**Kick-off memo: desktop servo robot arm kit with a parallel gripper**

Schools and hobby clubs want a small arm that a class can build, then program to pick and place light parts. Toys can't repeat a move, and industrial arms cost too much. We plan 2,000 kits a year.

What it must do:
- Lift 100 g at 150 mm, 70 g at 200 mm and 40 g at 250 mm from its turning axis. The gripper itself must hold 500 g.
- Reach at least 270 mm from that axis to the middle of the grip, and sweep 270° round it.
- Set parts down upright on its own bench, out to 180 mm.
- Grip anything from a playing card to a 25 mm block.
- Let a class change the arm's length by at least 20 mm in all, for lessons on kinematics.

Limits:
- 550 g complete, without the supply, since pupils carry it.
- Base within 200 x 200 mm. The controller travels with the arm.
- The benches are wooden, and screwing down is allowed.
- Power comes from the schools' 12 V, 5 A desktop supplies with a barrel plug.
- Dry classrooms, 10 to 35 °C. Lessons last 45 minutes, with short moves and rests between them.
- Schools keep few spares, and build and repair with ordinary workshop hand tools.

Cost: 300 dollars a kit at the works, bought parts included, with tooling spread over three years.

We are a small kit maker with printers, presses, a router, a machining cell and an assembly room. Suppliers nearby cast, extrude, mould, fold, cut, turn and coat metals and plastics, and build circuit boards.

**Design reasoning**

### Four axes, and what each must turn

Setting parts down upright at any distance means that the hand's tilt must not depend on its position. That takes a turning base and three pitch joints. With the hand upright and its tips 5 mm off the bench, the wrist is 17 mm below a shoulder 133 mm high. Reaching 180 mm then needs two links of at least 91 mm. I take 105 mm, which gives √(210² − 17²) = 209 mm.

The arm's own weight is the main load. Three servos of 54.6 g at 93, 198 and 258 mm from the shoulder make 0.29 N m. Brackets and gripper bring it to an estimated 0.5 N m stretched out.

| Joint | Worst need | Working |
|---|---|---|
| Shoulder | 0.65 N m | 0.5 + 100 g at 150 mm |
| Elbow | 0.43 N m | 0.23 own + 100 g at 201 mm |
| Wrist | 0.15 N m | 0.05 own + 100 g at 96 mm |
| Yaw | 0.21 N m | an estimated 0.0133 kg m² at 16 rad/s² |
| Gripper | 0.3 N m | limit set in firmware |

An AX-12A bus servo stalls at 1.5 N m and bears 0.3 N m steadily. It has its own 254:1 gears, position sensor and drive. One type in all five places means one spare.

### Choices that set the layout

| Choice | Taken | Loses, and why |
|---|---|---|
| Drive | bus servos, chained | Small steppers weigh about 110 g each: five use up the 550 g. Plain servos need a lead each back to the board. |
| Yaw support | needle thrust bearing round the horn | Horn alone: 0.65 N m over a hub 6 mm deep loads its ends with 108 N. |
| Pitch joints | bracket on both sides of the servo | Horn side only: swinging the arm puts 0.21 N m / 6 mm = 35 N on the hub, against 5 N between cheeks 41 mm apart. |
| Base | light, screwed down | Standing free with the arm out sideways needs about (0.65 N m − 4.2 N of arm and load x 36 mm) / 46 mm = 11 N of base, or 1.1 kg. |
| Jaws | both move | One moving jaw shifts the grip's middle by 12.5 mm between a card and a 25 mm block. |
| Link | bracket plus spacers | One long bracket can't change length. |

### Keeping a tipping arm on a small servo

The yaw servo lies on its back on the upper deck, horn up. A moulded seat on its front face carries the bearing. The turret's bracket is screwed to the horn and so pulled down on the needles. The bracket is only 25 mm wide in the direction of reach, so 0.65 N m presses its edge down, 12.5 mm from the axis, with 52 N. The servo's output is pulled up as hard, which is to be tested.

Bearing top and horn face lie 1.8 to 2.3 mm apart as parts come. A 1.5 mm acetal shim and a steel shim or pair fill this, with 0 to 0.1 mm of preload. Each kit packs all five steel grades, 0.3 to 0.8 mm: the thickest shim or pair that lets a steel rule lie flat across the bearing is right.

### Links that bolt up from shared pieces

A link is a long U bracket (52.5 mm), three 4 mm spacers and a flat bracket that sets the next servo's axis 40.5 mm further on: 105 mm. The same flat bracket holds the shoulder servo on the turret.

One cheek is screwed to the horn. At stall each of its four screws carries 1.5 N m / (4 x 8 mm) = 47 N, which is 16 MPa on the 1.5 mm floor under its head. The other cheek turns on an acetal bush. The long bracket is open at the front so that the elbow can fold further before the links meet.

### A grip that closes on a card

A crank disc with pins at 10 mm radius pulls two fingers along a rail through 23.5 mm links. The pads stand 32.4 mm apart wide open and meet at 116° of crank. Another 14° gives each jaw 1.5 mm to take up play and squeeze the foam.

At 0.3 N m the weakest point of the stroke gives 300 / (2 x 10.9) = 14 N a jaw. The pads push some 22 mm above a slide 20.5 mm long, so friction of 0.3 there leaves about 8 N. Holding 500 g needs 5 N at a pad friction of 0.5. If the limit fails, a stall puts 145 N in a link: 18 MPa across its 8 mm² eye.

### Cutting flat pieces, moulding the rest

Each kit has 19 moulded pieces, or 38,000 a year. Printed at half an hour each, they would take 19,000 machine hours. Folded aluminium brackets would be strong enough, but nut pockets, spacer lips and cable channels would each be an extra operation. The 300 dollar aim decides the flat plates: cutting them saves four moulds, two of them the largest in the kit.

| Pieces | Material | Process, and what it asks |
|---|---|---|
| Lower plate, upper deck (4.5 mm); wrist and servo plates (3 mm) | ABS | laser-cut; flat outlines |
| U brackets, flat brackets, spacers, seat, rail | PC | moulded; draft, even walls |
| Fingers | ABS | moulded; pin drilled and tapped |
| Idler bushes | acetal | moulded |
| Horn shim; links | acetal | laser-cut; link eyes reamed |
| Setting shim | stainless 304 | laser-cut, tumbled |
| Crank disc | aluminium 6061-T6 | laser-cut, drilled, tapped, anodised |
| Link bushes | brass C360 | turned |
| Pads | foam | die cut |
| Controller | FR4 | circuit board |

Servos, thrust bearing, posts, feet, washers, connectors, screws, the label and the stop button's lead are bought. Screws have a dry nylon patch, since liquid lockers crack PC and ABS.

### Three wires across every joint

The 70 mm board stands between the plates, which are 40 mm apart. One lead goes to the yaw servo. The other chains shoulder, elbow, wrist and gripper, and at 1 A per N m draws about 1.5 A at the loads above. Plugs take 3 A. Each board socket has a resettable fuse that holds 2 A and is sure to trip at 3.5 A.

The leads to the elbow and wrist servos cross the shoulder and elbow joints on the axis, so their length hardly changes, then run inside the idler cheek. The yaw lead is 140 mm long, so the deck lifts off with its plugs in.

Without a stop button, only pulling the supply plug would cut the drives. Each kit therefore packs a 0.5 m lead with a latching 5 A button, which goes between supply and jack. The button lies 400 mm from the turning axis, as the fingertips reach 321 mm. After its release the firmware keeps the drives off until a pupil starts them again.

### Building and mending it

1. Fit feet, posts and board to the lower plate.
2. Stick the label on the deck, screw the yaw servo to the deck, plug it in, and set the deck on its posts.
3. Add seat, shims and bearing, then the flat bracket and shoulder servo.
4. Build each link, with its bush and washer captive, slide it over its servo and screw it on, then screw the next servo into its end.
5. Build the gripper on the short bracket and fit it last.

A pitch servo comes out after four horn screws, one idler screw, four foot screws and its plugs.

### Check against the brief

| Target | Verdict |
|---|---|
| Payloads | torque met for short lifts: at most 0.65 of 1.5 N m; the 52 N pull on the yaw servo's output is to be tested |
| 45-minute lessons at up to 35 °C | not shown: shoulder and elbow work above the steady 0.3 N m. Heat goes with torque squared, so the shoulder can bear 0.65 N m for about (0.3 / 0.65)² = 21% of the time. The firmware must keep to that and fold the arm between moves; then to be tested at 35 °C |
| Hold 500 g | to be tested: 8 N against 5 N, if the friction values hold |
| Reach 270 mm | met: 306 mm at shoulder height, about 285 mm at the bench |
| Sweep 270° | met: 300° |
| Upright to 180 mm | met: 209 mm |
| Card to 25 mm | opening met, 32.4 mm; card to be tested |
| Length change 20 mm | met: the six spacers give 24 mm; each link takes all three or none. Without them the M2x20 screws would run 12 mm too far, into the servo, so each kit packs eight M2x8 (20 − 3 x 4 = 8). The links then meet at about 141° of elbow, so the firmware's limit is set to 140° both ways |
| 550 g | missed: about 600 g by estimate. The lower plate and upper deck, about 100 g together, must lose 50 g and whatever the elbow stops add; their stiffness is to be worked out. The stop button's lead stays with the supply |
| Base 200 mm square, controller on board | met: 154.5 x 171 mm, with the board between the plates |
| 12 V, 5 A, barrel plug | met in normal work, through a jack on the board: the servos draw 1.5 + 0.2 = 1.7 A at the loads above; three stalled servos on one lead trip its fuse |
| Hand tools | met: with all shim grades in the kit, the yaw joint needs a steel rule and no depth gauge |
| Repeating a move | not shown: one servo step of 0.293° is 1.6 mm at 306 mm, and gear play adds to it; the spread at the grip is to be measured |
| 300 dollars | not costed; served by cut plates, shared brackets and one servo type. Bought parts, made pieces and tooling must be added up before release |

Release waits for the lighter plates and the elbow stops, which the model doesn't have yet, for the costing and the kit maker's answers, and for the tests.

Weak spots, all still open:
- There are no brakes, so the arm sags without power, also when the stop button cuts it. The kit maker has yet to say whether classes can work with that; if not, shoulder and elbow need springs that carry the arm.
- Travel is limited only in firmware, and the long brackets nearly touch at 150° of elbow. Hard stops must end the fold both ways while a finger still fits between the links; their angles are to be worked out for the shortest links.
- Unscrewed from the bench, the arm tips when it reaches out. A label on the upper deck, 24 x 32 mm, says that all three bench screws go in before the supply is plugged in. Whether a label is enough is also to be asked; otherwise switches under the heads of the bench screws must keep the drives off until all three are tight.

design.py (build123d, millimetres) builds the pieces and their assembly, and ends with product, the parts list, where each made piece names the folder of its shop programs. Its other words: bodies: what moves as one, the first standing still; joins: how the copies of a body hold; joints: a tree, each at 0 in the pose drawn; after: joints that move first; loops: pins that close a linkage; cables: drawn only; order: each copy with the way it comes from, and how far; show: about six seconds of the product at work; stands: false if it is held, hung or bolted down; mounted: what a wall, door or bench holds; yearly: how many are made in a year; spec: the ratings, loads, sizes and flows of such a product; drives: what moves each axis; tools: tool points with their payload. Part 1 of 2:

FILE: design.py
"""Desktop servo arm: four axes and a parallel gripper on five bus servos."""

import math
from collections import defaultdict

from build123d import *


# ---------------------------------------------------------------- pose, in degrees
YAW, SHOULDER, ELBOW, WRIST = 1.5, 32, -149.5, 43
CRANK = 25  # from wide open
YAW_RANGE, SHOULDER_RANGE, ELBOW_RANGE, WRIST_RANGE = (-150, 150), (-110, 110), (-150, 140), (-100, 100)
CRANK_RANGE = (0, 130)  # the pads stand 32.4 apart at 0 and meet at 116; the rest takes up all play and squeezes the foam
CRANK_CENTRE = 45  # here the horn stands at its zero mark: the servo works from -45 to +85 of its 150 each way

# ---------------------------------------------------------------- common sizes
GRID = 8  # hole grid of horns, brackets and spacers
M2_HOLE, M3_HOLE, M2_THREAD = 2.2, 3.4, 2
M2_SINK = 4.2  # counterbore for an M2 cap head
NUT_AF, NUT_H, NUT_POCKET_AF = 4, 1.6, 4.1
DRAFT = 0.6
SLOPE = math.tan(math.radians(DRAFT))
SIDES = (-1, 1)

# ---------------------------------------------------------------- servo, AX-12A mounting faces
SERVO_HALF = 12.3  # body
SERVO_NOSE, SERVO_HEEL, SERVO_FOOT = 11.5, 34.7, 38.5  # from the axis: round end, end of the body, end of the lugs
SERVO_CORNER, SEAM_AT, SEAM_W, SEAM_DEPTH = 4.5, 10.9, 0.3, 0.2
SERVO_RIMS = (0.6, 1.6)  # edge radii, front and back
FLANGE = 16  # flange faces from the middle plane, and their edges from the axis
FLANGE_WALL, FLANGE_DEPTH, FLANGE_BLOCK = 2, 4.8, 6.8
FLANGE_ROW, FLANGE_WEB_AT, FLANGE_BEVEL = 13.5, 18, 1.5
FOOT_LUG = [(2.4, -2.5), (3.4, -1.5), (4.2, 2.5)]  # half a lug of the foot, about its hole
NUT_SLOT_L, NUT_SLOT_OFF = 6, 0.6
FLANGE_HOLES = [6.5 + GRID * k for k in range(4)]
FOOT_HOLE = 36
PANEL_HALF, PANEL_START, PANEL_END, PANEL_H, PANEL_R = 10.3, 5, 32, 3, 1
LABEL_AT, LABEL_W, LABEL_L, LABEL_DEPTH = 21, 16, 9.5, 0.2
BACK_LABEL_AT, BACK_LABEL, FOOT_LABEL = 25, (8, 12), (12, 18)
PANEL_PLAY, HORN_PLAY, BOSS_PLAY, HOOK_PLAY = 0.3, 0.5, 0.25, 0.4  # room that mating pieces leave
HORN_D, HORN_FACE, HORN_T, HORN_HUB = 22, 20.5, 4.3, 8
HORN_SKIRT_D, HORN_THREAD, HORN_HUB_DEPTH = 20, 5.2, 6
HORN_RECESS_D, HORN_RECESS, HORN_MARK = 7, 2.4, 0.6
BOSS_D, BOSS_FACE, BOSS_THREAD, BOSS_EDGE = 12, 19.5, 7, 0.4
CASE_SCREWS = [(s * x, z) for s in SIDES for x, z in ((9.2, 8.5), (9.7, -32))]
CASE_SCREW_HEAD_D, CASE_SCREW_HEAD_H, CASE_SCREW_L = 3.5, 1.4, 27
SOCKET_X, SOCKET_AT, SOCKET_DEPTH = 5, 15, 6
HOOK_X, HOOK_AT, HOOK_H, HOOK_T, HOOK_STEM, HOOK_R = (4.5, 10), (25, 31.3), 3, 1.5, 2, 1.2
LAMP, PEGS, PEG_D = (-5.6, 7.7), [(s * 7.5, z) for s in SIDES for z in (-6, -22)], 1.8
PLUG_W, PLUG_T, PLUG_H, PLUG_PITCH, PLUG_COLLAR_W = 8.4, 3.6, 7.6, 2.5, 9.4  # Molex 5264, three poles
PLUG_PLAY, PLUG_KEY = 0.05, 0.8
PLUG_CAVITY, CRIMP_DEPTH = (1.9, 2.6), 2  # a wire is free from its crimp on, inside the plug
WIRE_D, WIRE_BEND = 1.3, 4  # UL1061, 22 AWG; its bend out of a plug, over three diameters

# ---------------------------------------------------------------- base
BASE_X = 29.5  # middle of the base, behind the yaw axis
PLATE_T = 4.5
PLATE_HALF = 43
FOOT_D, FOOT_H = 12, 5
FEET = [(x, s * y) for s in SIDES for x, y in ((-46, 27), (69, 69))] + [(-53.5, 0)]  # one beside each fixing hole and two more
PAD_AT, PAD_HALF, PAD_SIDE = 62, 23.5, 9.5  # octagons at the ends of the legs
LEG_ROOT, LEG_ANGLE = 21, 45
LOBE_X, LOBE_Y, LOBE_CHAMFER = 58.5, 53.5, 10.5
NOSE_X, NOSE_HALF, NOSE_HOLE = 69, 11, 63.5
TIE_SLOT_AT, TIE_SLOT_OFF, TIE_SLOT_L, TIE_SLOT_W = 71, 5.2, 10, 2
DECK_LOBE, DECK_LOBE_FLAT, DECK_NECK = 50, (28, 39), 21.5
DECK_SLOT_Y, DECK_SLOT_L, DECK_SLOT_W = 32, 43, 5.5
TERMINAL_HOLES = (16.5, 23.5)  # a screwdriver reaches the supply terminal through them
WINDOW_R, HOOK_WINDOW_END = 0.5, 32  # cut-outs for a servo's plugs and hooks
POST_AT, POST_AF, LONG_POST, SHORT_POST, POST_STUD, POST_THREAD = 38, 5, 25, 15, 6, 8
BOARD_HALF, BOARD_T, BOARD_HOLE_AT, BOARD_HOLE = 35, 1.6, 30.5, 3.2
BOARD_POST, BOARD_POST_AF = 10, 6
BENCH_LABEL, BENCH_LABEL_AT = (24, 32, 0.2), (29, -6)  # on the upper deck, behind the yaw servo
BUS_SOCKETS = [(5, 29), (12, 29), (-20, 29)]
SOCKET_W, SOCKET_T, SOCKET_H, SOCKET_FLOOR = 9.9, 4.9, 5.9, 1  # Molex 5267-03A
SOCKET_PIN, SOCKET_PIN_L, SOCKET_PIN_OFF, SOCKET_PIN_HOLE = 0.7, 3, 0.65, 0.9
HEADER_AT = (10.5, 10)  # its jumper chooses the logic's supply
HEADER_PITCH, HEADER_H, HEADER_PIN, HEADER_POST, HEADER_TAIL, HEADER_HOLE = 2.54, 2.5, 0.64, 6, 3, 1  # 0.1 inch pin header
JUMPER_L, JUMPER_W, JUMPER_H, JUMPER_GRIP = 5, 2.5, 6, 0.6  # 0.1 inch shunt; its contacts pinch the pins

# ---------------------------------------------------------------- yaw bearing, NTA-1427 between two TRA-1427
THRUST_BORE, THRUST_D, THRUST_WASHER_T, NEEDLE_D = 22.3, 42.9, 0.76, 1.98
NEEDLES, NEEDLE_L, CAGE_T = 24, 6, 1.5
SEAT_T = PANEL_H
SEAT_FRONT, SEAT_REAR, SEAT_HALF, SEAT_WIDE = 21.5, 40.8, 19, 22
SEAT_CORNER = (32.5, 13)  # where the cut corners start, along and across
SEAT_LUG_END, SEAT_LUG_DEPTH, SEAT_LUG_T, SEAT_LUG_HOLE_Z, SEAT_CHAMFER = 2.5, 5.4, 2.8, 2.2, 2.8
SEAT_LUG_HOLES = [-1.5 - GRID * k for k in range(3)]
SEAT_LUG_SINK, SEAT_LUG_CHAMFER, SEAT_STEP = 1.2, 1.5, (3.5, 6.5)
SEAT_WALL, SEAT_WALL_DEPTH = 2, 12
SEAT_SPARE_Y, SEAT_SPARE_D = 19, 3.4
SEAT_SCREWS = [(x, s * y) for s in SIDES for x, y in ((FOOT_HOLE, GRID), (FLANGE_HOLES[0], FLANGE_ROW))]
SEAT_SINK_D, SEAT_SINK = 4.3, 1.7  # sinks an ISO 7045 M2 head below the thrust washer
SHIM_GAP = FLANGE + SEAT_T + 2 * THRUST_WASHER_T + NEEDLE_D - HORN_FACE  # from the horn up to the bearing's top; 1.8 to 2.3 as the parts come
SHIM_D, SHIM_T = 21.8, 1.5  # centres cage and upper washer
SETTING_GRADES = (0.3, 0.4, 0.5, 0.6, 0.8)  # 0.7 is the first two together
SETTING_SHIM_T = max(t for t in SETTING_GRADES if t <= round(SHIM_GAP - SHIM_T, 2))

# ---------------------------------------------------------------- brackets
FRAME_HALF, FRAME_LONG = 12.5, 19  # half sizes of webs and spacers
WEB_T, WEB_FLOOR = 3, 1.4  # the floor lies under the nut pockets
OPENING_D, OPENING_W, OPENING_L = 8, 6, 9.6
LUG_HOLE_Z, LUG_TOP, LUG_FLOOR, LUG_WALL_H, LUG_R, FLAT_CHAMFER = 4.5, 8, 1.5, 4.5, 2, 1.8
LUG_PLAY = 0.1  # on each side of the servo
NOTCH_W, NOTCH_DEPTH = 3, 1  # between the lugs
LUG_OUTLINE = [(12.4, 5.5), (10, LUG_TOP), (6.5, LUG_TOP), (4.5, 6), (4, LUG_WALL_H)]
SPACER_T, SPACERS, SPACER_CORNER, SPACER_FLOOR, SPACER_EDGE = 4, 3, 4.5, 1.5, 0.25
SIDE_POCKET, SIDE_POCKET_AT, END_POCKET, END_POCKET_AT, POCKET_R = (5.4, 3.2), 8.3, (8.4, 7), 14, 0.7
CHEEK_T, CHEEK_R, CHEEK_FLOOR, PIVOT_D = 3.2, 11, 1.5, 8
CHEEK_OUT = HORN_FACE + CHEEK_T
CHEEK_SEAT, CHEEK_PAD, CHEEK_BEVEL, CHEEK_TIP = 10, 13, 6, 1.5
SHOULDER_CHAMFER, HAUNCH_H, HAUNCH_IN = 5.5, 2.2, 18.5
WINDOW_HALF, WINDOW_IN = 5, 18
SKIRT_T = 1.8
LONG_ARCH_R, SHORT_ARCH_R = 4, 6  # corners of the arch under a skirt; the long bracket's clear the flat bracket's lugs with the elbow right back
LONG_H, LONG_HALF, LONG_KINK, LONG_SKIRT, LONG_WINDOW, LIP_H = 52.5, 14, 22, 38.6, 45, 1.2
SHORT_H, SHORT_KINK, SHORT_SKIRT, SHORT_WINDOW = 26.5, 12, 20, 20
CHANNEL_HALF, CHANNEL_MOUTH, CHANNEL_FLOOR, CHANNEL_FLARE = 2.8, 20.2, 21.6, 3.1
RELIEF_Z, RELIEF_FLOOR = (11.5, 30), 21.7  # inside the long bracket's idler cheek, where it passes over plugs, wires and hooks
IDLER_WASHER_BORE, IDLER_WASHER_T, IDLER_PLAY = 7.5, 0.8, 0.3
BUSH_BORE, BUSH_SEAT_D, BUSH_SEAT_L, BUSH_EDGE = 3.2, 7.6, 1, 0.2  # the washer is pushed onto the seat
BUSH_D, BUSH_FLANGE_D, BUSH_FLANGE_T, BUSH_SINK_D, BUSH_SINK = 7.7, 10, 2, 5.8, 1.3
BUSH_L = CHEEK_OUT + IDLER_PLAY - BOSS_FACE
SERVO_RISE = LUG_HOLE_Z + FOOT_HOLE  # a flat bracket's face to its servo's axis
LINK = LONG_H + SPACERS * SPACER_T + SERVO_RISE

# ---------------------------------------------------------------- gripper
MOUNT_T, MOUNT_TOP, MOUNT_STEP, MOUNT_CHAMFER = 3, 36.5, 3.5, 2
MOUNT_WINDOW_START, LEAD_WINDOW_END = 12.3, 21
RAIL_HALF, RAIL_BACK, RAIL_T, RAIL_CHANNEL, RAIL_EDGE, RAIL_TOP = 37, 2.2, 2, 15, 19.3, 9.9
EAR_TOP, EAR_OUT, EAR_KNEE, EAR_END, EAR_CHAMFER = 34.5, 16.7, 28, 3, 2.3
EAR_POCKET, EAR_POCKET_AT = (5.6, 3.2), 12.1
CRANK_D, CRANK_T, CRANK_R, CRANK_MARK = 24, 3, 10, 0.6  # CRANK_R: to its own two pins
CRANK_SINK_D = 4.7  # sinks an ISO 10642 M2 head 0.1 below the links
LINK_T, LINK_L, LINK_W, LINK_EYE, LINK_HOLE = 2, 23.5, 6, 4.5, 5  # the holes are reamed
PIN_D, FINGER_PIN_D, PIN_L, PIN_EDGE = 4.95, 4.85, 2.5, 0.3  # turned bush on the crank, moulded pin on the finger
LINK_SCREW_L, LINK_SCREW_HEAD_D, LINK_SCREW_HEAD_H = 5, 6, 1
FINGER_W, FINGER_H, FINGER_HALF, FINGER_WALL, FINGER_TIP, FINGER_ROOT, FINGER_FLOOR = 20.5, 36.5, 14, 2, 2.5, 5.2, 3.6
SLIDE_HALF, SLIDE_T, SLIDE_HOOK = 21.5, 2.6, 4.5
SLIDE_PLAY, SLIDE_SIDE_PLAY = 0.12, 0.2  # a moulded running fit: above and below the rail's edges, and beside them
TUNNEL_HALF, TUNNEL_W, TUNNEL_H, TUNNEL_LEAN = 13.4, 10.5, 1.6, 20
FINGER_WINDOW_AT, FINGER_WINDOW_W, FINGER_WINDOW_H = 7, 8, 2.6
FINGER_POCKET, FINGER_POCKET_AT = (5.5, 6), (8.5, 15.5)  # core out the floor on both sides of the pin
FINGER_PIN, FINGER_HOLLOW, FINGER_PILOT_D = 15.3, 11.8, 1.4
PAD_W, PAD_L, PAD_T, PAD_R, PAD_END = 23, 25, 2, 1, 2.3

# ---------------------------------------------------------------- heights that follow
PLATE_TOP = FOOT_H + PLATE_T
DECK_Z = PLATE_TOP + LONG_POST + SHORT_POST
BOARD_Z = PLATE_TOP + BOARD_POST
YAW_SERVO_Z = DECK_Z + PLATE_T + FLANGE
SHOULDER_Z = YAW_SERVO_Z + HORN_FACE + SHIM_GAP + SERVO_RISE
GRIP_SERVO_Z = SHORT_H + 2 * MOUNT_T + FLANGE  # along the hand, from the wrist axis
RAIL_Z = GRIP_SERVO_Z + FLANGE
CRANK_TOP = GRIP_SERVO_Z + HORN_FACE + CRANK_T
FINGER_Z = RAIL_Z + RAIL_TOP + SLIDE_PLAY
PAD_Z = FINGER_H - PAD_END - PAD_L / 2

UP, DOWN = (Align.CENTER, Align.CENTER, Align.MIN), (Align.CENTER, Align.CENTER, Align.MAX)
HORN_HOLES = [(GRID, 0), (0, GRID), (-GRID, 0), (0, -GRID)]
STACK_HOLES = [(sx * GRID, sy * GRID) for sx in SIDES for sy in SIDES]
FLAT_HOLES = HORN_HOLES + STACK_HOLES
WEB_HOLES = STACK_HOLES + [(sx * GRID, sy * 2 * GRID) for sx in SIDES for sy in SIDES] + HORN_HOLES


def corners(at):
    return [(sx * at, sy * at) for sx in SIDES for sy in SIDES]


def both_halves(points):
    """An outline from its half on +y, which runs from -x to +x."""
    return [(x, -y) for x, y in points] + points[::-1]


def mirrored(points):
    """An outline from its half on +x, which runs upward."""
    return points + [(-x, y) for x, y in points[::-1]]


def across(y):
    """The XZ plane at y; its normal is -y."""
    return Plane.XZ.offset(-y)


def polygon(points, plane=Plane.XY):
    with BuildSketch(plane) as sketch:
        Polygon(*points, align=None)
    return sketch.sketch


def cable_opening():
    with BuildSketch() as sketch:
        RectangleRounded(OPENING_W, OPENING_L, 0.5)
        Circle(OPENING_D / 2)
    return sketch.sketch


def plug_outline(play=0.0, plane=Plane.XY):
    """Two cut corners key the plug."""
    w, t = PLUG_W / 2 + play, PLUG_T / 2 + play
    return polygon(mirrored([(w, -t), (w, t - PLUG_KEY), (w - PLUG_KEY, t)]), plane)


# ================================================================ cut and turned pieces
def make_lower_plate():
    near, far = PAD_AT - PAD_HALF, PAD_AT + PAD_HALF
    neck = near + PLATE_HALF - LEG_ROOT
    half = [(-NOSE_X, NOSE_HALF), (-LOBE_X, NOSE_HALF + NOSE_X - LOBE_X), (-LOBE_X, LOBE_Y - LOBE_CHAMFER), (LOBE_CHAMFER - LOBE_X, LOBE_Y),
            (-LEG_ROOT - LOBE_CHAMFER, LOBE_Y), (-LEG_ROOT, PLATE_HALF), (LEG_ROOT, PLATE_HALF), (near, neck),
            (near, PAD_AT + PAD_SIDE), (PAD_AT - PAD_SIDE, far), (PAD_AT + PAD_SIDE, far), (far, PAD_AT + PAD_SIDE),
            (far, PAD_AT - PAD_SIDE), (PAD_AT + PAD_SIDE, near), (neck, near), (PLATE_HALF, LEG_ROOT)]
    with BuildPart() as plate:
        with BuildSketch():
            Polygon(*both_halves(half), align=None)
            with Locations(*corners(POST_AT), *corners(BOARD_HOLE_AT), (-NOSE_HOLE, 0), (PAD_AT, PAD_AT), (PAD_AT, -PAD_AT)):
                Circle(M3_HOLE / 2, mode=Mode.SUBTRACT)
            with Locations(*[Rot(0, 0, LEG_ANGLE * leg) * Pos(TIE_SLOT_AT, s * TIE_SLOT_OFF) for leg in SIDES for s in SIDES]):
                SlotOverall(TIE_SLOT_L, TIE_SLOT_W, mode=Mode.SUBTRACT)  # for cable ties
        extrude(amount=PLATE_T)
    return plate.part


DECK_SERVO_HOLES = [(x - BASE_X, s * FLANGE_ROW) for x in FLANGE_HOLES for s in SIDES]


def make_upper_deck():
    a, b = DECK_LOBE_FLAT
    lobe = [(PLATE_HALF, DECK_NECK), (DECK_LOBE, a), (DECK_LOBE, b), (b, DECK_LOBE), (a, DECK_LOBE), (DECK_NECK, PLATE_HALF)]
    window = (SOCKET_AT - PLUG_T, HOOK_WINDOW_END)
    with BuildPart() as deck:
        with BuildSketch():
            Polygon(*both_halves([(-x, y) for x, y in lobe] + lobe[::-1]), align=None)
            with Locations(*corners(POST_AT), *corners(BOARD_HOLE_AT), *[(BOARD_HOLE_AT, y) for y in TERMINAL_HOLES]):
                Circle(M3_HOLE / 2, mode=Mode.SUBTRACT)
            with Locations(*[(0, s * DECK_SLOT_Y) for s in SIDES]):
                SlotOverall(DECK_SLOT_L, DECK_SLOT_W, mode=Mode.SUBTRACT)
            with Locations((-BASE_X, 0)):
                Circle(BOSS_D / 2 + BOSS_PLAY, mode=Mode.SUBTRACT)  # the servo's boss
            with Locations((sum(window) / 2 - BASE_X, 0)):
                RectangleRounded(window[1] - window[0], 2 * (HOOK_X[1] + HOOK_PLAY), WINDOW_R, mode=Mode.SUBTRACT)  # its plugs and hooks
            with Locations(*DECK_SERVO_HOLES):
                Circle(M2_HOLE / 2, mode=Mode.SUBTRACT)
        extrude(amount=PLATE_T)
    return deck.part


MOUNT_OUTER_HOLES = [(-GRID, s * 2 * GRID) for s in SIDES]
MOUNT_INNER_HOLES = [(GRID, s * GRID) for s in SIDES]
MOUNT_SERVO_HOLES = [(x, s * FLANGE_ROW) for x in FLANGE_HOLES[1:] for s in SIDES]


def mount_plate(inner_hole, window_end):
    half = [(-FRAME_HALF, FRAME_LONG - MOUNT_CHAMFER), (MOUNT_CHAMFER - FRAME_HALF, FRAME_LONG), (FRAME_HALF, FRAME_LONG),
            (FRAME_HALF + MOUNT_STEP, FLANGE), (MOUNT_TOP, FLANGE)]
    window = (MOUNT_WINDOW_START, window_end)
    with BuildPart() as plate:
        with BuildSketch():
            Polygon(*both_halves(half), align=None)
            Circle(BOSS_D / 2 + BOSS_PLAY, mode=Mode.SUBTRACT)  # the servo's boss
            with Locations((sum(window) / 2, 0)):
                RectangleRounded(window[1] - window[0], 2 * (HOOK_X[1] + HOOK_PLAY), WINDOW_R, mode=Mode.SUBTRACT)
            with Locations(*MOUNT_OUTER_HOLES, *MOUNT_SERVO_HOLES):
                Circle(M2_HOLE / 2, mode=Mode.SUBTRACT)
            with Locations(*MOUNT_INNER_HOLES):
                Circle(inner_hole / 2, mode=Mode.SUBTRACT)
        extrude(amount=MOUNT_T)
    return plate.part


def make_wrist_plate():
    """Lies on the short bracket; the gripper's lead passes its window."""
    return mount_plate(M2_HOLE, LEAD_WINDOW_END)


def make_servo_plate():
    """Stands the gripper servo off: it takes the boss, the cable hooks and two screw heads."""
    return mount_plate(M2_SINK, HOOK_WINDOW_END)


def shim(thickness):
    with BuildPart() as disc:
        with BuildSketch():
            Circle(SHIM_D / 2)
            Circle(HORN_RECESS_D / 2, mode=Mode.SUBTRACT)
            with Locations(*HORN_HOLES):
                Circle(M2_HOLE / 2, mode=Mode.SUBTRACT)
        extrude(amount=thickness)
    return disc.part


def make_horn_shim():
    """Fills most of the gap between the yaw horn and the turret"""
    return shim(SHIM_T)


def make_setting_shim():
    """Fills the rest. Each kit packs every grade, and the thickest shim or pair that lets a steel rule lie flat across the
    bearing goes in: the horn's screws then preload the bearing by 0 to 0.1"""
    return shim(SETTING_SHIM_T)


CRANK_PINS = [(0, s * CRANK_R) for s in SIDES]
CRANK_HOLES = [tuple(Vector(x, y).rotate(Axis.Z, CRANK_CENTRE))[:2] for x, y in HORN_HOLES]


def make_crank_disc():
    """Four countersunk screws centre it on the horn, with a notch over the horn's zero mark."""
    with BuildPart() as disc:
        with BuildSketch():
            Circle(CRANK_D / 2)
            Circle(HORN_RECESS_D / 2, mode=Mode.SUBTRACT)
            with PolarLocations(CRANK_D / 2, 2, CRANK_CENTRE):
                Circle(CRANK_MARK, mode=Mode.SUBTRACT)
        extrude(amount=CRANK_T)
        with Locations(*[(x, y, CRANK_T) for x, y in CRANK_HOLES]):
            CounterSinkHole(M2_HOLE / 2, CRANK_SINK_D / 2, counter_sink_angle=90)
        with Locations(*[(x, y, CRANK_T) for x, y in CRANK_PINS]):
            Hole(M2_THREAD / 2)
    return disc.part


LINK_EYES = [(0, 0), (0, LINK_L)]


def make_gripper_link():
    """Straight, so that the grip only pulls on it; the jaws are shut before it nears the other crank pin."""
    with BuildPart() as link:
        with BuildSketch():
            Rectangle(LINK_W, LINK_L, align=(Align.CENTER, Align.MIN))
            with Locations(*LINK_EYES):
                Circle(LINK_EYE)
                Circle(LINK_HOLE / 2, mode=Mode.SUBTRACT)
        extrude(amount=LINK_T)
    return link.part


def make_link_bush():
    """A crank pin: its screw clamps it on the disc."""
    with BuildPart() as bush:
        Cylinder(PIN_D / 2, PIN_L, align=UP)
        chamfer(bush.edges().filter_by(GeomType.CIRCLE), PIN_EDGE)
        Cylinder(M2_HOLE / 2, PIN_L, align=UP, mode=Mode.SUBTRACT)
    return bush.part


def make_finger_pad():
    with BuildPart() as pad:
        with BuildSketch():
            RectangleRounded(PAD_W, PAD_L, PAD_R)
        extrude(amount=PAD_T)
    return pad.part


def make_controller_board():
    with BuildPart() as board:
        with BuildSketch():
            Rectangle(2 * BOARD_HALF, 2 * BOARD_HALF)
            with Locations(*corners(BOARD_HOLE_AT)):
                Circle(BOARD_HOLE / 2, mode=Mode.SUBTRACT)
            with Locations(*[(x, y + k * PLUG_PITCH) for x, y in BUS_SOCKETS for k in (-1, 0, 1)]):
                Circle(SOCKET_PIN_HOLE / 2, mode=Mode.SUBTRACT)
            with Locations(HEADER_AT), GridLocations(HEADER_PITCH, 0, 3, 1):
                Circle(HEADER_HOLE / 2, mode=Mode.SUBTRACT)
        extrude(amount=BOARD_T)
    return board.part


# ================================================================ mouldings
def u_outline(height, half, kink):
    """A U bracket seen along its pivot: widest at the kink, drafted above it."""
    turn = math.atan2(kink, half) - math.acos(CHEEK_R / math.hypot(half, kink))
    touch = (CHEEK_R * math.cos(turn), CHEEK_R * math.sin(turn))
    with BuildSketch(Plane.XZ) as sketch:
        Polygon(*mirrored([touch, (half, kink), (half - (height - kink) * SLOPE, height)]), align=None)
        Circle(CHEEK_R)
    return sketch.sketch


def u_inside(z):
    """Half the room between the cheeks. They open by their draft; the horn's screws draw theirs flat, by 0.2 at most."""
    return HORN_FACE - (z - CHEEK_SEAT) * SLOPE


def u_room(height, half, kink, skirts, arch_r):
    """All that lies between the cheeks: the room under the web, and the arch under each skirt."""
    ceiling, bottom = height - WEB_T, -CHEEK_R - 1
    knee = ceiling - HAUNCH_H
    with BuildPart() as room:
        with BuildSketch(Plane.YZ):
            Polygon(*mirrored([(u_inside(bottom), bottom), (u_inside(knee), knee), (HAUNCH_IN, ceiling)]), align=None)
        extrude(amount=2 * half, both=True)
        for side, skirt in zip(SIDES, skirts):
            if skirt is None:
                continue
            inner = half - SKIRT_T - (ceiling - kink) * SLOPE
            wall = [(side * (inner + (ceiling - bottom) * SLOPE), bottom), (side * 3 * half, bottom), (side * 3 * half, ceiling), (side * inner, ceiling)]
            with BuildPart(mode=Mode.PRIVATE) as rest:
                extrude(polygon(wall, Plane.XZ), amount=CHEEK_OUT, both=True)
                with BuildSketch(Plane.YZ) as arch:
                    Polygon(*mirrored([(u_inside(bottom), bottom), (u_inside(skirt), skirt)]), align=None)
                    fillet(arch.vertices().group_by(Axis.Y)[-1], arch_r)
                extrude(amount=3 * half, both=True, mode=Mode.SUBTRACT)
            add(rest.part, mode=Mode.SUBTRACT)
    return room.part


def u_side_cuts(height, window, rows):
    """What goes in from outside the cheek on +y: pivot bore, screw holes and the cable window."""
    rise = (CHEEK_OUT - WINDOW_IN) * SLOPE
    with BuildPart() as cuts:
        with BuildSketch(across(CHEEK_OUT)):
            Circle(PIVOT_D / 2)
            with Locations(*HORN_HOLES, *[(s * GRID, z) for s in SIDES for z in rows]):
                Circle(M2_HOLE / 2)
        extrude(amount=CHEEK_T + 0.5)
        with BuildSketch(across(CHEEK_OUT)):
            with Locations(*HORN_HOLES):
                Circle(M2_SINK / 2)
        extrude(amount=CHEEK_T - CHEEK_FLOOR)
        extrude(polygon(mirrored([(WINDOW_HALF + rise, window - rise), (WINDOW_HALF + rise, height + 2)]), across(CHEEK_OUT)),
                amount=CHEEK_OUT - WINDOW_IN, dir=(0, -1, 0), taper=DRAFT)
    return cuts.part


def u_bracket(height, half, kink, skirts, arch_r, window, rows, lip=0.0):
    top = height + lip
    front = [(HORN_FACE + CHEEK_TIP, -CHEEK_R), (CHEEK_OUT, -CHEEK_BEVEL), (CHEEK_OUT, height - SHOULDER_CHAMFER), (FRAME_LONG, height)]
    cuts = u_side_cuts(height, window, rows)
    with BuildPart() as bracket:
        extrude(u_outline(top, half, kink), amount=CHEEK_OUT, both=True)
        extrude(polygon(mirrored(front + [(FRAME_LONG, top)] * bool(lip)), Plane.YZ), amount=half, both=True, mode=Mode.INTERSECT)
        if lip:  # two lips locate the spacers
            with Locations((0, 0, height)):
                Box(2 * FRAME_HALF + 0.2, 2 * CHEEK_OUT, lip, align=UP, mode=Mode.SUBTRACT)
        add(u_room(height, half, kink, skirts, arch_r), mode=Mode.SUBTRACT)
        add([cuts, mirror(cuts, Plane.XZ, mode=Mode.PRIVATE)], mode=Mode.SUBTRACT)
        with BuildSketch(Plane.XY.offset(height)):
            add(cable_opening())
            with Locations(*WEB_HOLES):
                Circle(M2_HOLE / 2)
        extrude(amount=-WEB_T, mode=Mode.SUBTRACT)
    return bracket.part


LONG = dict(height=LONG_H, half=LONG_HALF, kink=LONG_KINK, skirts=(None, LONG_SKIRT), arch_r=LONG_ARCH_R, window=LONG_WINDOW, rows=(2 * GRID, 4 * GRID), lip=LIP_H)
SHORT = dict(height=SHORT_H, half=FRAME_HALF, kink=SHORT_KINK, skirts=(SHORT_SKIRT, SHORT_SKIRT), arch_r=SHORT_ARCH_R, window=SHORT_WINDOW, rows=(2 * GRID,))


def cheek_channel(side):
    """The cable channel inside a cheek, which widens into the window. On the idler side it starts from the relief."""
    foot, flare = CHEEK_PAD + 1, math.tan(math.radians(CHANNEL_FLARE))
    with BuildPart() as channel:
        for z in (RELIEF_Z[1] if side > 0 else foot, LONG_H):
            rise = z - foot
            floor, mouth = CHANNEL_FLOOR + rise * SLOPE, CHANNEL_MOUTH - rise * flare
            with BuildSketch(Plane.XY.offset(z)):
                with Locations((0, side * (floor + mouth) / 2)):
                    Rectangle(2 * (CHANNEL_HALF + rise * flare), floor - mouth)
        loft()
    return channel.part


def cheek_relief(reach=LONG_HALF + 1):
    """Runs right across the idler cheek, and deepens toward +x by its draft."""
    with BuildPart() as relief:
        outline = [(-reach, WINDOW_IN), (reach, WINDOW_IN), (reach, RELIEF_FLOOR + reach * SLOPE), (-reach, RELIEF_FLOOR - reach * SLOPE)]
        extrude(polygon(outline, Plane.XY.offset(RELIEF_Z[0])), amount=RELIEF_Z[1] - RELIEF_Z[0], dir=(0, 0, 1))
    return relief.part


def make_long_bracket():
    """Open on -x, so that the elbow folds right in."""
    cuts = [cheek_relief(), *[cheek_channel(s) for s in SIDES]]
    with BuildPart() as bracket:
        add(u_bracket(**LONG))
        add(cuts, mode=Mode.SUBTRACT)
    return bracket.part


def make_short_bracket():
    with BuildPart() as bracket:
        add(u_bracket(**SHORT))
        with BuildSketch(Plane.XY.offset(SHORT_H - WEB_T)):
            with Locations(*WEB_HOLES):
                RegularPolygon(NUT_POCKET_AF / 2, 6, major_radius=False)
        extrude(amount=WEB_T - WEB_FLOOR, mode=Mode.SUBTRACT)
    return bracket.part


def lug_holes(places, face, thickness, sink):
    """Counterbored M2 holes through a lug on +y."""
    with BuildPart() as holes:
        for d, depth in ((M2_HOLE, thickness + 0.3), (M2_SINK, sink)):
            with BuildSketch(across(face)):
                with Locations(*places):
                    Circle(d / 2)
            extrude(amount=depth)
    return holes.part


def flat_bracket_holes():
    """What goes in from +y: the lugs' holes, and the notch between them."""
    holes = lug_holes([(s * GRID, LUG_HOLE_Z) for s in SIDES], FRAME_LONG, FRAME_LONG - FLANGE, FRAME_LONG - FLANGE - LUG_FLOOR)
    with BuildPart() as cuts:
        add(holes)
        with Locations((0, FRAME_LONG, 0)):
            Box(NOTCH_W, NOTCH_DEPTH, LUG_WALL_H, align=(Align.CENTER, Align.MAX, Align.MIN))
    return cuts.part


def make_flat_bracket():
    """Its four lugs take the foot of a servo."""
    lug = [(FRAME_HALF, 0), (FRAME_HALF, FLAT_CHAMFER), *LUG_OUTLINE]
    inside = [(FLANGE + LUG_PLAY, WEB_T), (FLANGE + LUG_PLAY + (LUG_TOP - WEB_T) * SLOPE, LUG_TOP)]
    holes = flat_bracket_holes()
    with BuildPart() as bracket:
        with BuildSketch(Plane.XZ) as side:
            Polygon(*mirrored(lug), align=None)
            fillet([v for v in side.vertices() if v.Y > LUG_HOLE_Z], LUG_R)
        extrude(amount=FRAME_LONG, both=True)
        extrude(polygon(mirrored(inside), Plane.YZ), amount=FRAME_HALF, both=True, mode=Mode.SUBTRACT)
        with Locations(*[(sx * FRAME_HALF, sy * (FLANGE - FLANGE_DEPTH / 2), WEB_T) for sx in SIDES for sy in SIDES]):  # for the servo's lugs
            Box(2 * (FRAME_HALF - GRID + 2 * LUG_PLAY) + FLANGE_BLOCK, FLANGE_DEPTH + 2 * LUG_PLAY, WEB_T - (SERVO_RISE - SERVO_FOOT - 2 * LUG_PLAY), align=DOWN, mode=Mode.SUBTRACT)
        chamfer(bracket.edges().filter_by(Axis.X).group_by(Axis.Z)[0], FLAT_CHAMFER - 0.01)
        add([holes, mirror(holes, Plane.XZ, mode=Mode.PRIVATE)], mode=Mode.SUBTRACT)
        with BuildSketch():
            add(cable_opening())
            with Locations(*FLAT_HOLES):
                Circle(M2_HOLE / 2)
        extrude(amount=WEB_T, mode=Mode.SUBTRACT)
        with BuildSketch(Plane.XY.offset(WEB_FLOOR)):
            with Locations(*FLAT_HOLES):
                RegularPolygon(NUT_POCKET_AF / 2, 6, major_radius=False)
        extrude(amount=WEB_T - WEB_FLOOR, mode=Mode.SUBTRACT)
    return bracket.part


def make_spacer():
    half = [(-FRAME_HALF, FRAME_LONG - SPACER_CORNER), (SPACER_CORNER - FRAME_HALF, FRAME_LONG),
            (FRAME_HALF - SPACER_CORNER, FRAME_LONG), (FRAME_HALF, FRAME_LONG - SPACER_CORNER)]
    with BuildPart() as spacer:
        extrude(polygon(both_halves(half), Plane.XY.offset(SPACER_T)), amount=SPACER_T, dir=(0, 0, -1), taper=2)
        chamfer(spacer.edges().group_by(Axis.Z)[0], SPACER_EDGE)
        with BuildSketch(Plane.XY.offset(SPACER_T)):
            add(cable_opening())
        extrude(amount=-SPACER_T, taper=1, mode=Mode.SUBTRACT)
        with BuildSketch():
            with Locations(*WEB_HOLES):
                Circle(M2_HOLE / 2)
        extrude(amount=SPACER_T, taper=-DRAFT, mode=Mode.SUBTRACT)
        with BuildSketch(Plane.XY.offset(SPACER_T)):  # pockets between the ribs
            with GridLocations(2 * SIDE_POCKET_AT, GRID, 2, 4):
                RectangleRounded(*SIDE_POCKET, POCKET_R)
            with GridLocations(0, 2 * END_POCKET_AT, 1, 2):
                RectangleRounded(*END_POCKET, POCKET_R)
        extrude(amount=SPACER_FLOOR - SPACER_T, taper=1, mode=Mode.SUBTRACT)
    return spacer.part


def seat_holes():
    return lug_holes([(x, -SEAT_LUG_HOLE_Z) for x in SEAT_LUG_HOLES], SEAT_HALF, SEAT_LUG_T, SEAT_LUG_SINK)


def make_bearing_seat():
    """Lies on the yaw servo's flanges, level with its front panel, and carries the thrust bearing."""
    along, side = SEAT_CORNER
    half = [(-SEAT_FRONT, SEAT_HALF), (SEAT_STEP[0], SEAT_HALF), (SEAT_STEP[1], SEAT_WIDE), (along, SEAT_WIDE), (SEAT_REAR, side)]
    wall = [(along - SEAT_WALL - 0.4, SEAT_WIDE), (along, SEAT_WIDE), (SEAT_REAR, side)]
    wall_inside = [(SEAT_REAR - SEAT_WALL, side - 0.6)]
    holes = seat_holes()
    with BuildPart() as seat:
        extrude(polygon(both_halves(half)), amount=SEAT_T, dir=(0, 0, 1), taper=1)
        rear = wall + [(x, -y) for x, y in wall[::-1] + wall_inside] + wall_inside
        extrude(polygon(rear[::-1]), amount=SEAT_WALL_DEPTH, dir=(0, 0, -1), taper=1)
        for s in SIDES:
            y0, y1, lean = SEAT_HALF - SEAT_LUG_T, SEAT_HALF, SEAT_LUG_DEPTH * SLOPE
            with BuildPart():
                with BuildSketch(Plane.XZ) as lug_side:
                    Polygon((-SEAT_FRONT, 0), (lean - SEAT_FRONT, -SEAT_LUG_DEPTH), (SEAT_LUG_END - lean, -SEAT_LUG_DEPTH), (SEAT_LUG_END, 0), align=None)
                    chamfer(lug_side.vertices().group_by(Axis.Y)[0], SEAT_LUG_CHAMFER)
                extrude(amount=SEAT_HALF, both=True)
                extrude(polygon([(s * y0, 0), (s * (y0 + lean), -SEAT_LUG_DEPTH), (s * y1, -SEAT_LUG_DEPTH), (s * y1, 0)], Plane.YZ),
                        amount=SEAT_FRONT, both=True, mode=Mode.INTERSECT)
            edge = [(s * SEAT_HALF, 0), (s * SEAT_HALF, SEAT_T), (s * (SEAT_HALF - SEAT_CHAMFER), SEAT_T)]
            extrude(polygon(edge, Plane.YZ.offset(-SEAT_FRONT)), amount=SEAT_FRONT + SEAT_LUG_END, dir=(1, 0, 0), mode=Mode.SUBTRACT)
        add([holes, mirror(holes, Plane.XZ, mode=Mode.PRIVATE)], mode=Mode.SUBTRACT)
        with BuildSketch():
            Circle(HORN_D / 2 + HORN_PLAY)
            Rectangle(PANEL_END + PANEL_PLAY, 2 * (PANEL_HALF + PANEL_PLAY), align=(Align.MIN, Align.CENTER))
            with Locations(*SEAT_SCREWS, *[(x, s * FLANGE_ROW) for x in FLANGE_HOLES[1:] for s in SIDES]):
                Circle(M2_HOLE / 2)
            with Locations(*[(x, s * SEAT_SPARE_Y) for x in FLANGE_HOLES[1:] for s in SIDES]):
                Circle(M2_HOLE / 2)
        extrude(amount=SEAT_T, mode=Mode.SUBTRACT)
        with BuildSketch(Plane.XY.offset(SEAT_T)):
            with Locations(*[(x, s * SEAT_SPARE_Y) for x in FLANGE_HOLES[1:] for s in SIDES]):
                Circle(SEAT_SPARE_D / 2)
        extrude(amount=-SEAT_T / 2, mode=Mode.SUBTRACT)
        with Locations(*[(x, y, SEAT_T) for x, y in SEAT_SCREWS]):
            Cylinder(SEAT_SINK_D / 2, SEAT_SINK, align=DOWN, mode=Mode.SUBTRACT)
    return seat.part


def make_idler_bush():
    """Stands on its barrel's end; a screw through it clamps it to the servo, and the cheek turns on it."""
    top, bore, seat = BUSH_L + BUSH_FLANGE_T, BUSH_BORE / 2, BUSH_SEAT_D / 2
    with BuildPart() as bush:
        with BuildSketch(Plane.XZ):
            Polygon((bore, 0), (seat - BUSH_EDGE, 0), (seat, BUSH_EDGE), (seat, BUSH_SEAT_L), (BUSH_D / 2, BUSH_L), (BUSH_FLANGE_D / 2, BUSH_L),
                    (BUSH_FLANGE_D / 2, top), (BUSH_SINK_D / 2, top), (BUSH_SINK_D / 2, top - BUSH_SINK), (bore, top - BUSH_SINK), align=None)
        revolve(axis=Axis.Z)
    return bush.part


RAIL_SCREWS = [(x, s * FLANGE_ROW) for x in (FLANGE_HOLES[3], FLANGE_HOLES[0]) for s in SIDES]
RAIL_WALL, RAIL_FLOOR = RAIL_CHANNEL + RAIL_T, RAIL_BACK + RAIL_T
RAIL_LEAN = (RAIL_TOP - RAIL_BACK) * SLOPE


def rail_channel():
    """Half the inside of the rail's section."""
    return [(RAIL_CHANNEL, RAIL_FLOOR), (RAIL_CHANNEL + RAIL_LEAN, RAIL_TOP)]


def ear_face(x):
    """The ears thin toward their tips."""
    return RAIL_BACK - (x - RAIL_WALL + RAIL_LEAN) * SLOPE


def make_gripper_rail():
    """A hat section across the servo's front; z = 0 lies on the flanges."""
    under = RAIL_TOP - RAIL_T
    section = [(RAIL_WALL - RAIL_LEAN, RAIL_BACK), (RAIL_WALL, under), (RAIL_EDGE, under), (RAIL_EDGE, RAIL_TOP), *rail_channel()[::-1]]
    start, root = FLANGE_HOLES[0] - EAR_END, RAIL_WALL - RAIL_T
    ear = [(start, PANEL_HALF), (EAR_TOP - EAR_CHAMFER, PANEL_HALF), (EAR_TOP, PANEL_HALF + EAR_CHAMFER), (EAR_TOP, EAR_OUT), (EAR_KNEE, EAR_OUT),
           (root, EAR_OUT + EAR_KNEE - root), (root, EAR_OUT), (start, EAR_OUT)]
    with BuildPart() as rail:
        extrude(polygon(mirrored(section), Plane.XZ), amount=RAIL_HALF, both=True)
        ends = [(RAIL_HALF - RAIL_LEAN, RAIL_BACK), (RAIL_HALF, under), (RAIL_HALF, RAIL_TOP)]
        extrude(polygon(mirrored(ends), Plane.YZ), amount=RAIL_EDGE, both=True, mode=Mode.INTERSECT)
        for s in SIDES:
            extrude(polygon([(x, s * y) for x, y in ear]), amount=RAIL_BACK, dir=(0, 0, 1))
        thinning = [(RAIL_WALL - RAIL_LEAN, RAIL_BACK), (EAR_TOP, ear_face(EAR_TOP)), (EAR_TOP, RAIL_BACK)]
        extrude(polygon(thinning, Plane.XZ), amount=RAIL_HALF, both=True, mode=Mode.SUBTRACT)
        with BuildSketch():  # cored out under the floor
            with Locations(*[(EAR_POCKET_AT, s * (PANEL_HALF + EAR_OUT + PANEL_PLAY) / 2) for s in SIDES]):
                RectangleRounded(*EAR_POCKET, POCKET_R)
        extrude(amount=RAIL_BACK, taper=1, mode=Mode.SUBTRACT)
        with BuildSketch():
            Circle(HORN_D / 2 + HORN_PLAY)
            with Locations(*RAIL_SCREWS):
                Circle(M2_HOLE / 2 + 0.05)
        extrude(amount=RAIL_FLOOR, taper=DRAFT, mode=Mode.SUBTRACT)
        for length, height in ((RAIL_CHANNEL, RAIL_FLOOR), (EAR_TOP + 1, PANEL_H + PANEL_PLAY)):  # clears the servo's front panel
            with BuildSketch():
                Rectangle(length, 2 * (PANEL_HALF + PANEL_PLAY), align=(Align.MIN, Align.CENTER))
            extrude(amount=height, taper=DRAFT, mode=Mode.SUBTRACT)
    return rail.part


HOOK_GAP = RAIL_WALL + 2 * SLIDE_SIDE_PLAY  # half the room between a finger's hooks


def finger_underside():
    """Between the hooks, with the tunnel for the heads of the crank pins."""
    with BuildPart() as room:
        with BuildSketch():
            with Locations((0, -1)):
                Rectangle(2 * TUNNEL_HALF, TUNNEL_W + 1, align=(Align.CENTER, Align.MIN))
        extrude(amount=TUNNEL_H, taper=TUNNEL_LEAN)
        Box(2 * HOOK_GAP, FINGER_W, SLIDE_HOOK, align=(Align.CENTER, Align.MIN, Align.MAX))
        with BuildSketch():
            with Locations(*[(s * FINGER_POCKET_AT[0], FINGER_POCKET_AT[1]) for s in SIDES]):
                RectangleRounded(*FINGER_POCKET, POCKET_R)
        extrude(amount=FINGER_FLOOR - FINGER_WALL, taper=1)
    return room.part


def finger_pilot():
    """Cores out the pin, and leads the tap drill."""
    with BuildPart() as pilot:
        with Locations((0, FINGER_PIN, -PIN_L)):
            Cylinder(FINGER_PILOT_D / 2, PIN_L + FINGER_WALL, align=UP)
    return pilot.part


def finger_moulding():
    """The gripping face lies on y = 0, the underside of the floor on z = 0."""
    outward = dict(dir=(0, 1, 0), amount=FINGER_W)
    with BuildPart() as finger:
        section = [(SLIDE_HALF, -SLIDE_HOOK), (SLIDE_HALF, SLIDE_T), (FINGER_HALF, SLIDE_T), (FINGER_HALF, FINGER_H)]
        extrude(polygon(mirrored(section), Plane.XZ), taper=DRAFT, **outward)
        slope = [(FINGER_W, FINGER_ROOT), (FINGER_W, FINGER_H), (FINGER_TIP, FINGER_H)]
        extrude(polygon(slope, Plane.YZ), amount=SLIDE_HALF, both=True, mode=Mode.SUBTRACT)
        hollow = [(FINGER_HOLLOW, FINGER_FLOOR), (FINGER_HOLLOW, FINGER_H + 1)]
        extrude(polygon(mirrored(hollow), across(FINGER_WALL)), taper=-DRAFT, mode=Mode.SUBTRACT, **outward)
        with BuildSketch(Plane.XZ):
            with Locations((0, FINGER_WINDOW_AT)):
                Rectangle(FINGER_WINDOW_W, FINGER_WINDOW_H)
        extrude(amount=-FINGER_WALL, mode=Mode.SUBTRACT)
        for s in SIDES:  # grooves for the rail's edges
            x0, x1, z0 = s * (RAIL_WALL - 1), s * (RAIL_EDGE + SLIDE_SIDE_PLAY), -RAIL_T - 2 * SLIDE_PLAY
            extrude(polygon([(x0, z0), (x1, z0), (x1, 0), (x0, 0)], Plane.XZ), taper=-DRAFT, mode=Mode.SUBTRACT, **outward)
        add(finger_underside(), mode=Mode.SUBTRACT)
        with Locations((0, FINGER_PIN)):  # this pin takes the link's pull; its screw only keeps the link on
            Cylinder(FINGER_PIN_D / 2, PIN_L, align=DOWN)
        chamfer(finger.edges(Select.LAST).filter_by(GeomType.CIRCLE).sort_by(Axis.Z)[0], PIN_EDGE)
        add(finger_pilot(), mode=Mode.SUBTRACT)
    return finger.part


def make_finger():
    with BuildPart() as finger:
        add(finger_moulding())
        with Locations((0, FINGER_PIN, -PIN_L)):
            Cylinder(M2_THREAD / 2, PIN_L + FINGER_FLOOR, align=UP, mode=Mode.SUBTRACT)
    return finger.part

# ================================================================ bought units
def make_servo_case():
    """Axis along y, horn on -y, foot on -z."""
    side_holes = [(s * FLANGE_ROW, -z) for s in SIDES for z in FLANGE_HOLES]
    foot_holes = [(s * GRID, -FOOT_HOLE) for s in SIDES]
    with BuildPart() as case:
        with BuildSketch(Plane.XZ) as body:
            with Locations((0, SERVO_NOSE)):
                Rectangle(2 * SERVO_HALF, SERVO_NOSE + SERVO_HEEL, align=(Align.CENTER, Align.MAX))
            fillet(body.vertices().group_by(Axis.Y)[-1], SERVO_CORNER)
        extrude(amount=FLANGE, both=True)
        for s, radius in zip(SIDES, SERVO_RIMS):
            fillet([e for e in case.edges() if abs(e.center().Y - s * FLANGE) < 0.01 and e.center().Z > -SERVO_HEEL + 1], radius)
        for s in SIDES:  # seams between the three parts of the case
            with BuildSketch(across(s * SEAM_AT)):
                add(body.sketch_local)
                offset(amount=-SEAM_DEPTH, mode=Mode.SUBTRACT)
            extrude(amount=SEAM_W / 2, both=True, mode=Mode.SUBTRACT)
        for s in SIDES:  # flanges, with a nut pocket behind each hole
            with BuildSketch(across(s * FLANGE)):
                with Locations(*side_holes):
                    Rectangle(2 * (FLANGE - FLANGE_ROW), FLANGE_BLOCK)
                with Locations((0, -FLANGE_WEB_AT)):
                    Rectangle(2 * FLANGE_ROW + 1, 4 * GRID - 0.2)
                with Locations(*foot_holes):
                    Polygon(*mirrored(FOOT_LUG), align=None)
            extrude(amount=s * FLANGE_DEPTH)
            for side in SIDES:  # the pockets' walls slope down to the body
                bevel = [(FLANGE, FLANGE - FLANGE_WALL), (FLANGE, FLANGE - FLANGE_DEPTH), (FLANGE - FLANGE_BEVEL, FLANGE - FLANGE_DEPTH)]
                extrude(polygon([(side * x, s * y) for x, y in bevel]), amount=SERVO_HEEL, dir=(0, 0, -1), mode=Mode.SUBTRACT)
            with BuildSketch(across(s * (FLANGE - FLANGE_WALL))):
                with Locations(*[(x + math.copysign(NUT_SLOT_OFF, x), z) for x, z in side_holes]):
                    Rectangle(NUT_SLOT_L, NUT_POCKET_AF)
                with Locations(*[(x, z - NUT_SLOT_OFF) for x, z in foot_holes]):
                    Rectangle(NUT_POCKET_AF, NUT_SLOT_L)
            extrude(amount=s * (FLANGE_DEPTH - FLANGE_WALL), mode=Mode.SUBTRACT)
            with BuildSketch(across(s * FLANGE)):
                with Locations(*side_holes, *foot_holes):
                    Circle(M2_HOLE / 2)
            extrude(amount=s * FLANGE_WALL, mode=Mode.SUBTRACT)
        with BuildSketch(Plane.XY.offset(-PANEL_START)) as panel:  # front panel
            with Locations((0, -FLANGE)):
                Rectangle(2 * PANEL_HALF, PANEL_H, align=(Align.CENTER, Align.MAX))
            fillet(panel.vertices().group_by(Axis.Y)[0], PANEL_R)
        extrude(amount=PANEL_START - PANEL_END)
        with BuildSketch(across(-FLANGE)):
            Circle(HORN_D / 2 + 0.4)
            with Locations(*CASE_SCREWS):
                Circle(CASE_SCREW_HEAD_D / 2 + 0.3)
        extrude(amount=PANEL_H, mode=Mode.SUBTRACT)
        for face, size in ((Plane((0, -FLANGE - PANEL_H, -LABEL_AT), (1, 0, 0), (0, -1, 0)), (LABEL_W, LABEL_L)),
                           (Plane((0, FLANGE, -BACK_LABEL_AT), (1, 0, 0), (0, 1, 0)), BACK_LABEL),
                           (Plane((0, 0, -SERVO_HEEL), (1, 0, 0), (0, 0, -1)), FOOT_LABEL)):  # recesses for the labels
            with BuildSketch(face):
                Rectangle(*size)
            extrude(amount=-LABEL_DEPTH, mode=Mode.SUBTRACT)
        with Locations(across(-FLANGE)):
            CounterBoreHole(HORN_HUB / 2 + 0.05, HORN_SKIRT_D / 2 + 0.2, 1, HORN_HUB_DEPTH)
            with Locations(*CASE_SCREWS):
                CounterBoreHole(1, CASE_SCREW_HEAD_D / 2 + 0.1, CASE_SCREW_HEAD_H, CASE_SCREW_HEAD_H + CASE_SCREW_L + 1)
        with BuildSketch(across(FLANGE)):  # idler boss
            Circle(BOSS_D / 2)
        extrude(amount=FLANGE - BOSS_FACE)
        chamfer(case.edges().sort_by(Axis.Y)[-1], BOSS_EDGE)
        with Locations(across(BOSS_FACE)):
            Cylinder(1.5, BOSS_THREAD, align=UP, mode=Mode.SUBTRACT)
        for s in SIDES:  # bus sockets and cable hooks
            extrude(plug_outline(PLUG_PLAY, across(FLANGE).shift_origin((s * SOCKET_X, FLANGE, -SOCKET_AT))), amount=SOCKET_DEPTH, dir=(0, -1, 0), mode=Mode.SUBTRACT)
            x0, x1, top = *HOOK_X, FLANGE + HOOK_H
            outline = [(x1, FLANGE), (x1, top), (x0, top), (x0, top - HOOK_T), (x1 - HOOK_STEM, top - HOOK_T), (x1 - HOOK_STEM, FLANGE)]
            with BuildSketch(Plane.XY.offset(-HOOK_AT[0])) as hook:
                Polygon(*[(s * x, y) for x, y in outline], align=None)
                fillet(hook.vertices().sort_by_distance((s * x1, top))[0], HOOK_R)
            extrude(amount=HOOK_AT[1] - HOOK_AT[0], dir=(0, 0, -1))
        with BuildSketch(across(FLANGE)):  # lamp and pegs of the board
            with Locations(LAMP, *PEGS):
                Circle(PEG_D / 2)
        extrude(amount=1, mode=Mode.SUBTRACT)
    return case.part


def make_servo_horn():
    with BuildPart() as horn:
        with Locations(across(-HORN_FACE)):
            Cylinder(HORN_D / 2, HORN_T, align=DOWN)
            chamfer(horn.edges().filter_by(GeomType.CIRCLE).sort_by(Axis.Y)[0], 0.3)
            Cylinder(HORN_SKIRT_D / 2, HORN_THREAD, align=DOWN)
            Cylinder(HORN_HUB / 2, HORN_FACE - FLANGE + HORN_HUB_DEPTH - 0.1, align=DOWN)
            CounterBoreHole(1.25, HORN_RECESS_D / 2, HORN_RECESS, 9)
            with Locations(*HORN_HOLES):
                Hole(1, HORN_THREAD)
            with Locations((0, HORN_D / 2)):
                Box(HORN_MARK, 2 * HORN_MARK, HORN_T, align=DOWN, mode=Mode.SUBTRACT)  # zero mark
    return horn.part


def pan_screw(d, length, head_d, head_h):
    with BuildPart() as screw:
        Cylinder(head_d / 2, head_h, align=UP)
        fillet(screw.edges().group_by(Axis.Z)[-1], head_h / 2)
        with BuildSketch(Plane.XY.offset(head_h)):
            Rectangle(head_d / 2, head_d / 8)
            Rectangle(head_d / 8, head_d / 2)
        extrude(amount=-0.6 * head_h, mode=Mode.SUBTRACT)
        Cylinder(d / 2, length, align=DOWN)
    return screw.part


def make_servo_case_screw():
    return pan_screw(2, CASE_SCREW_L, CASE_SCREW_HEAD_D, CASE_SCREW_HEAD_H)


def make_servo_horn_screw():
    return pan_screw(2.5, 6, 5.2, 2.1)


def make_link_screw():
    """Its wide, flat head keeps a link on its pin."""
    with BuildPart() as screw:
        Cylinder(LINK_SCREW_HEAD_D / 2, LINK_SCREW_HEAD_H, align=UP)
        fillet(screw.edges().group_by(Axis.Z)[-1], LINK_SCREW_HEAD_H / 2)
        with BuildSketch(Plane.XY.offset(LINK_SCREW_HEAD_H)):
            Rectangle(2, 0.5)
            Rectangle(0.5, 2)
        extrude(amount=-0.8 * LINK_SCREW_HEAD_H, mode=Mode.SUBTRACT)
        Cylinder(M2_THREAD / 2, LINK_SCREW_L, align=DOWN)
    return screw.part


CRANK_SCREW_L, CRANK_SCREW_HEAD_D, CRANK_SCREW_KEY = 6, 4.5, 1.3


def make_crank_screw():
    """ISO 10642 M2 x 6."""
    with BuildPart() as screw:
        Cone(M2_THREAD / 2, CRANK_SCREW_HEAD_D / 2, (CRANK_SCREW_HEAD_D - M2_THREAD) / 2, align=DOWN)
        Cylinder(M2_THREAD / 2, CRANK_SCREW_L, align=DOWN)
        with BuildSketch():
            RegularPolygon(CRANK_SCREW_KEY / 2, 6, major_radius=False)
        extrude(amount=-0.75, mode=Mode.SUBTRACT)
    return screw.part


def cap_screw(d, length):
    """ISO 4762."""
    head, key = {2: (3.8, 1.5), 3: (5.5, 2.5)}[d]
    with BuildPart() as screw:
        Cylinder(head / 2, d, align=UP)
        Cylinder(d / 2, length, align=DOWN)
        chamfer(screw.edges().group_by(Axis.Z)[0] + screw.edges().group_by(Axis.Z)[-1], 0.1 * d)
        with BuildSketch(Plane.XY.offset(d)):
            RegularPolygon(key / 2, 6, major_radius=False)
        extrude(amount=-0.55 * d, mode=Mode.SUBTRACT)
    return screw.part


def make_seat_screw():
    """ISO 7045 M2 x 6."""
    return pan_screw(2, 6, 4, 1.6)


def make_nut():
    with BuildPart() as nut:
        with BuildSketch():
            RegularPolygon(NUT_AF / 2, 6, major_radius=False)
            Circle(1, mode=Mode.SUBTRACT)
        extrude(amount=NUT_H)
    return nut.part


def hexagon_post(length, flats, depth, stud=0.0):
    """M3 standoff: tapped at the top, and tapped or with a stud below."""
    with BuildPart() as post:
        Cylinder(0.59 * flats, length, align=UP)
        chamfer(post.edges().filter_by(GeomType.CIRCLE), 0.08 * flats)
        with BuildSketch():
            RegularPolygon(flats / 2, 6, major_radius=False)
        extrude(amount=length, mode=Mode.INTERSECT)
        with Locations((0, 0, length)):
            Cylinder(1.5, depth, align=DOWN, mode=Mode.SUBTRACT)
        if stud:
            Cylinder(1.5, stud, align=DOWN)
        else:
            Cylinder(1.5, depth, align=UP, mode=Mode.SUBTRACT)
    return post.part


def make_long_post():
    return hexagon_post(LONG_POST, POST_AF, POST_THREAD)


def make_short_post():
    return hexagon_post(SHORT_POST, POST_AF, POST_THREAD, POST_STUD)


def make_board_post():
    return hexagon_post(BOARD_POST, BOARD_POST_AF, BOARD_POST / 2)


def make_foot():
    with BuildPart() as foot:
        Cone(0.42 * FOOT_D, FOOT_D / 2, FOOT_H, align=DOWN)
    return foot.part


def ring(bore, outside, thickness):
    with BuildPart() as washer:
        with BuildSketch():
            Circle(outside / 2)
            Circle(bore / 2, mode=Mode.SUBTRACT)
        extrude(amount=thickness)
    return washer.part


def make_thrust_washer():
    return ring(THRUST_BORE, THRUST_D, THRUST_WASHER_T)


def make_idler_washer():
    return ring(IDLER_WASHER_BORE, BOSS_D, IDLER_WASHER_T)


def make_needle_cage():
    with BuildPart() as cage:
        with BuildSketch(Plane.XY.offset(NEEDLE_D / 2)):
            Circle(THRUST_D / 2 - 0.1)
            Circle(THRUST_BORE / 2, mode=Mode.SUBTRACT)
        extrude(amount=CAGE_T / 2, both=True)
        with Locations((0, 0, NEEDLE_D / 2)):
            with PolarLocations((THRUST_D + THRUST_BORE) / 4, NEEDLES):
                Cylinder(NEEDLE_D / 2, NEEDLE_L, rotation=(0, 90, 0))
    return cage.part


def make_plug():
    """Its nose lies on z = 0; the wires leave at the top."""
    with BuildPart() as plug:
        extrude(plug_outline(), amount=SOCKET_DEPTH, dir=(0, 0, 1))
        with Locations((0, 0, PLUG_H)):
            Box(PLUG_COLLAR_W, PLUG_T, PLUG_H - SOCKET_DEPTH, align=DOWN)
            with GridLocations(PLUG_PITCH, 0, 3, 1):
                Box(*PLUG_CAVITY, CRIMP_DEPTH, align=DOWN, mode=Mode.SUBTRACT)
    return plug.part


def make_bus_socket():
    with BuildPart() as socket:
        Box(SOCKET_W, SOCKET_T, SOCKET_H, align=UP)
        extrude(plug_outline(PLUG_PLAY, Plane.XY.offset(SOCKET_FLOOR)), amount=SOCKET_H, dir=(0, 0, 1), mode=Mode.SUBTRACT)
        with Locations(*[(k * PLUG_PITCH, SOCKET_PIN_OFF) for k in (-1, 0, 1)]):
            Cylinder(SOCKET_PIN / 2, SOCKET_PIN_L, align=DOWN)
    return socket.part


def make_jumper_header():
    """Pin 1 comes from the serial lead, pin 2 goes to the logic, and pin 3 comes from the regulator."""
    with BuildPart() as header:
        Box(3 * HEADER_PITCH, HEADER_PITCH, HEADER_H, align=UP)
        with Locations((0, 0, -HEADER_TAIL)), GridLocations(HEADER_PITCH, 0, 3, 1):
            Box(HEADER_PIN, HEADER_PIN, HEADER_TAIL + HEADER_H + HEADER_POST, align=UP)
    return header.part
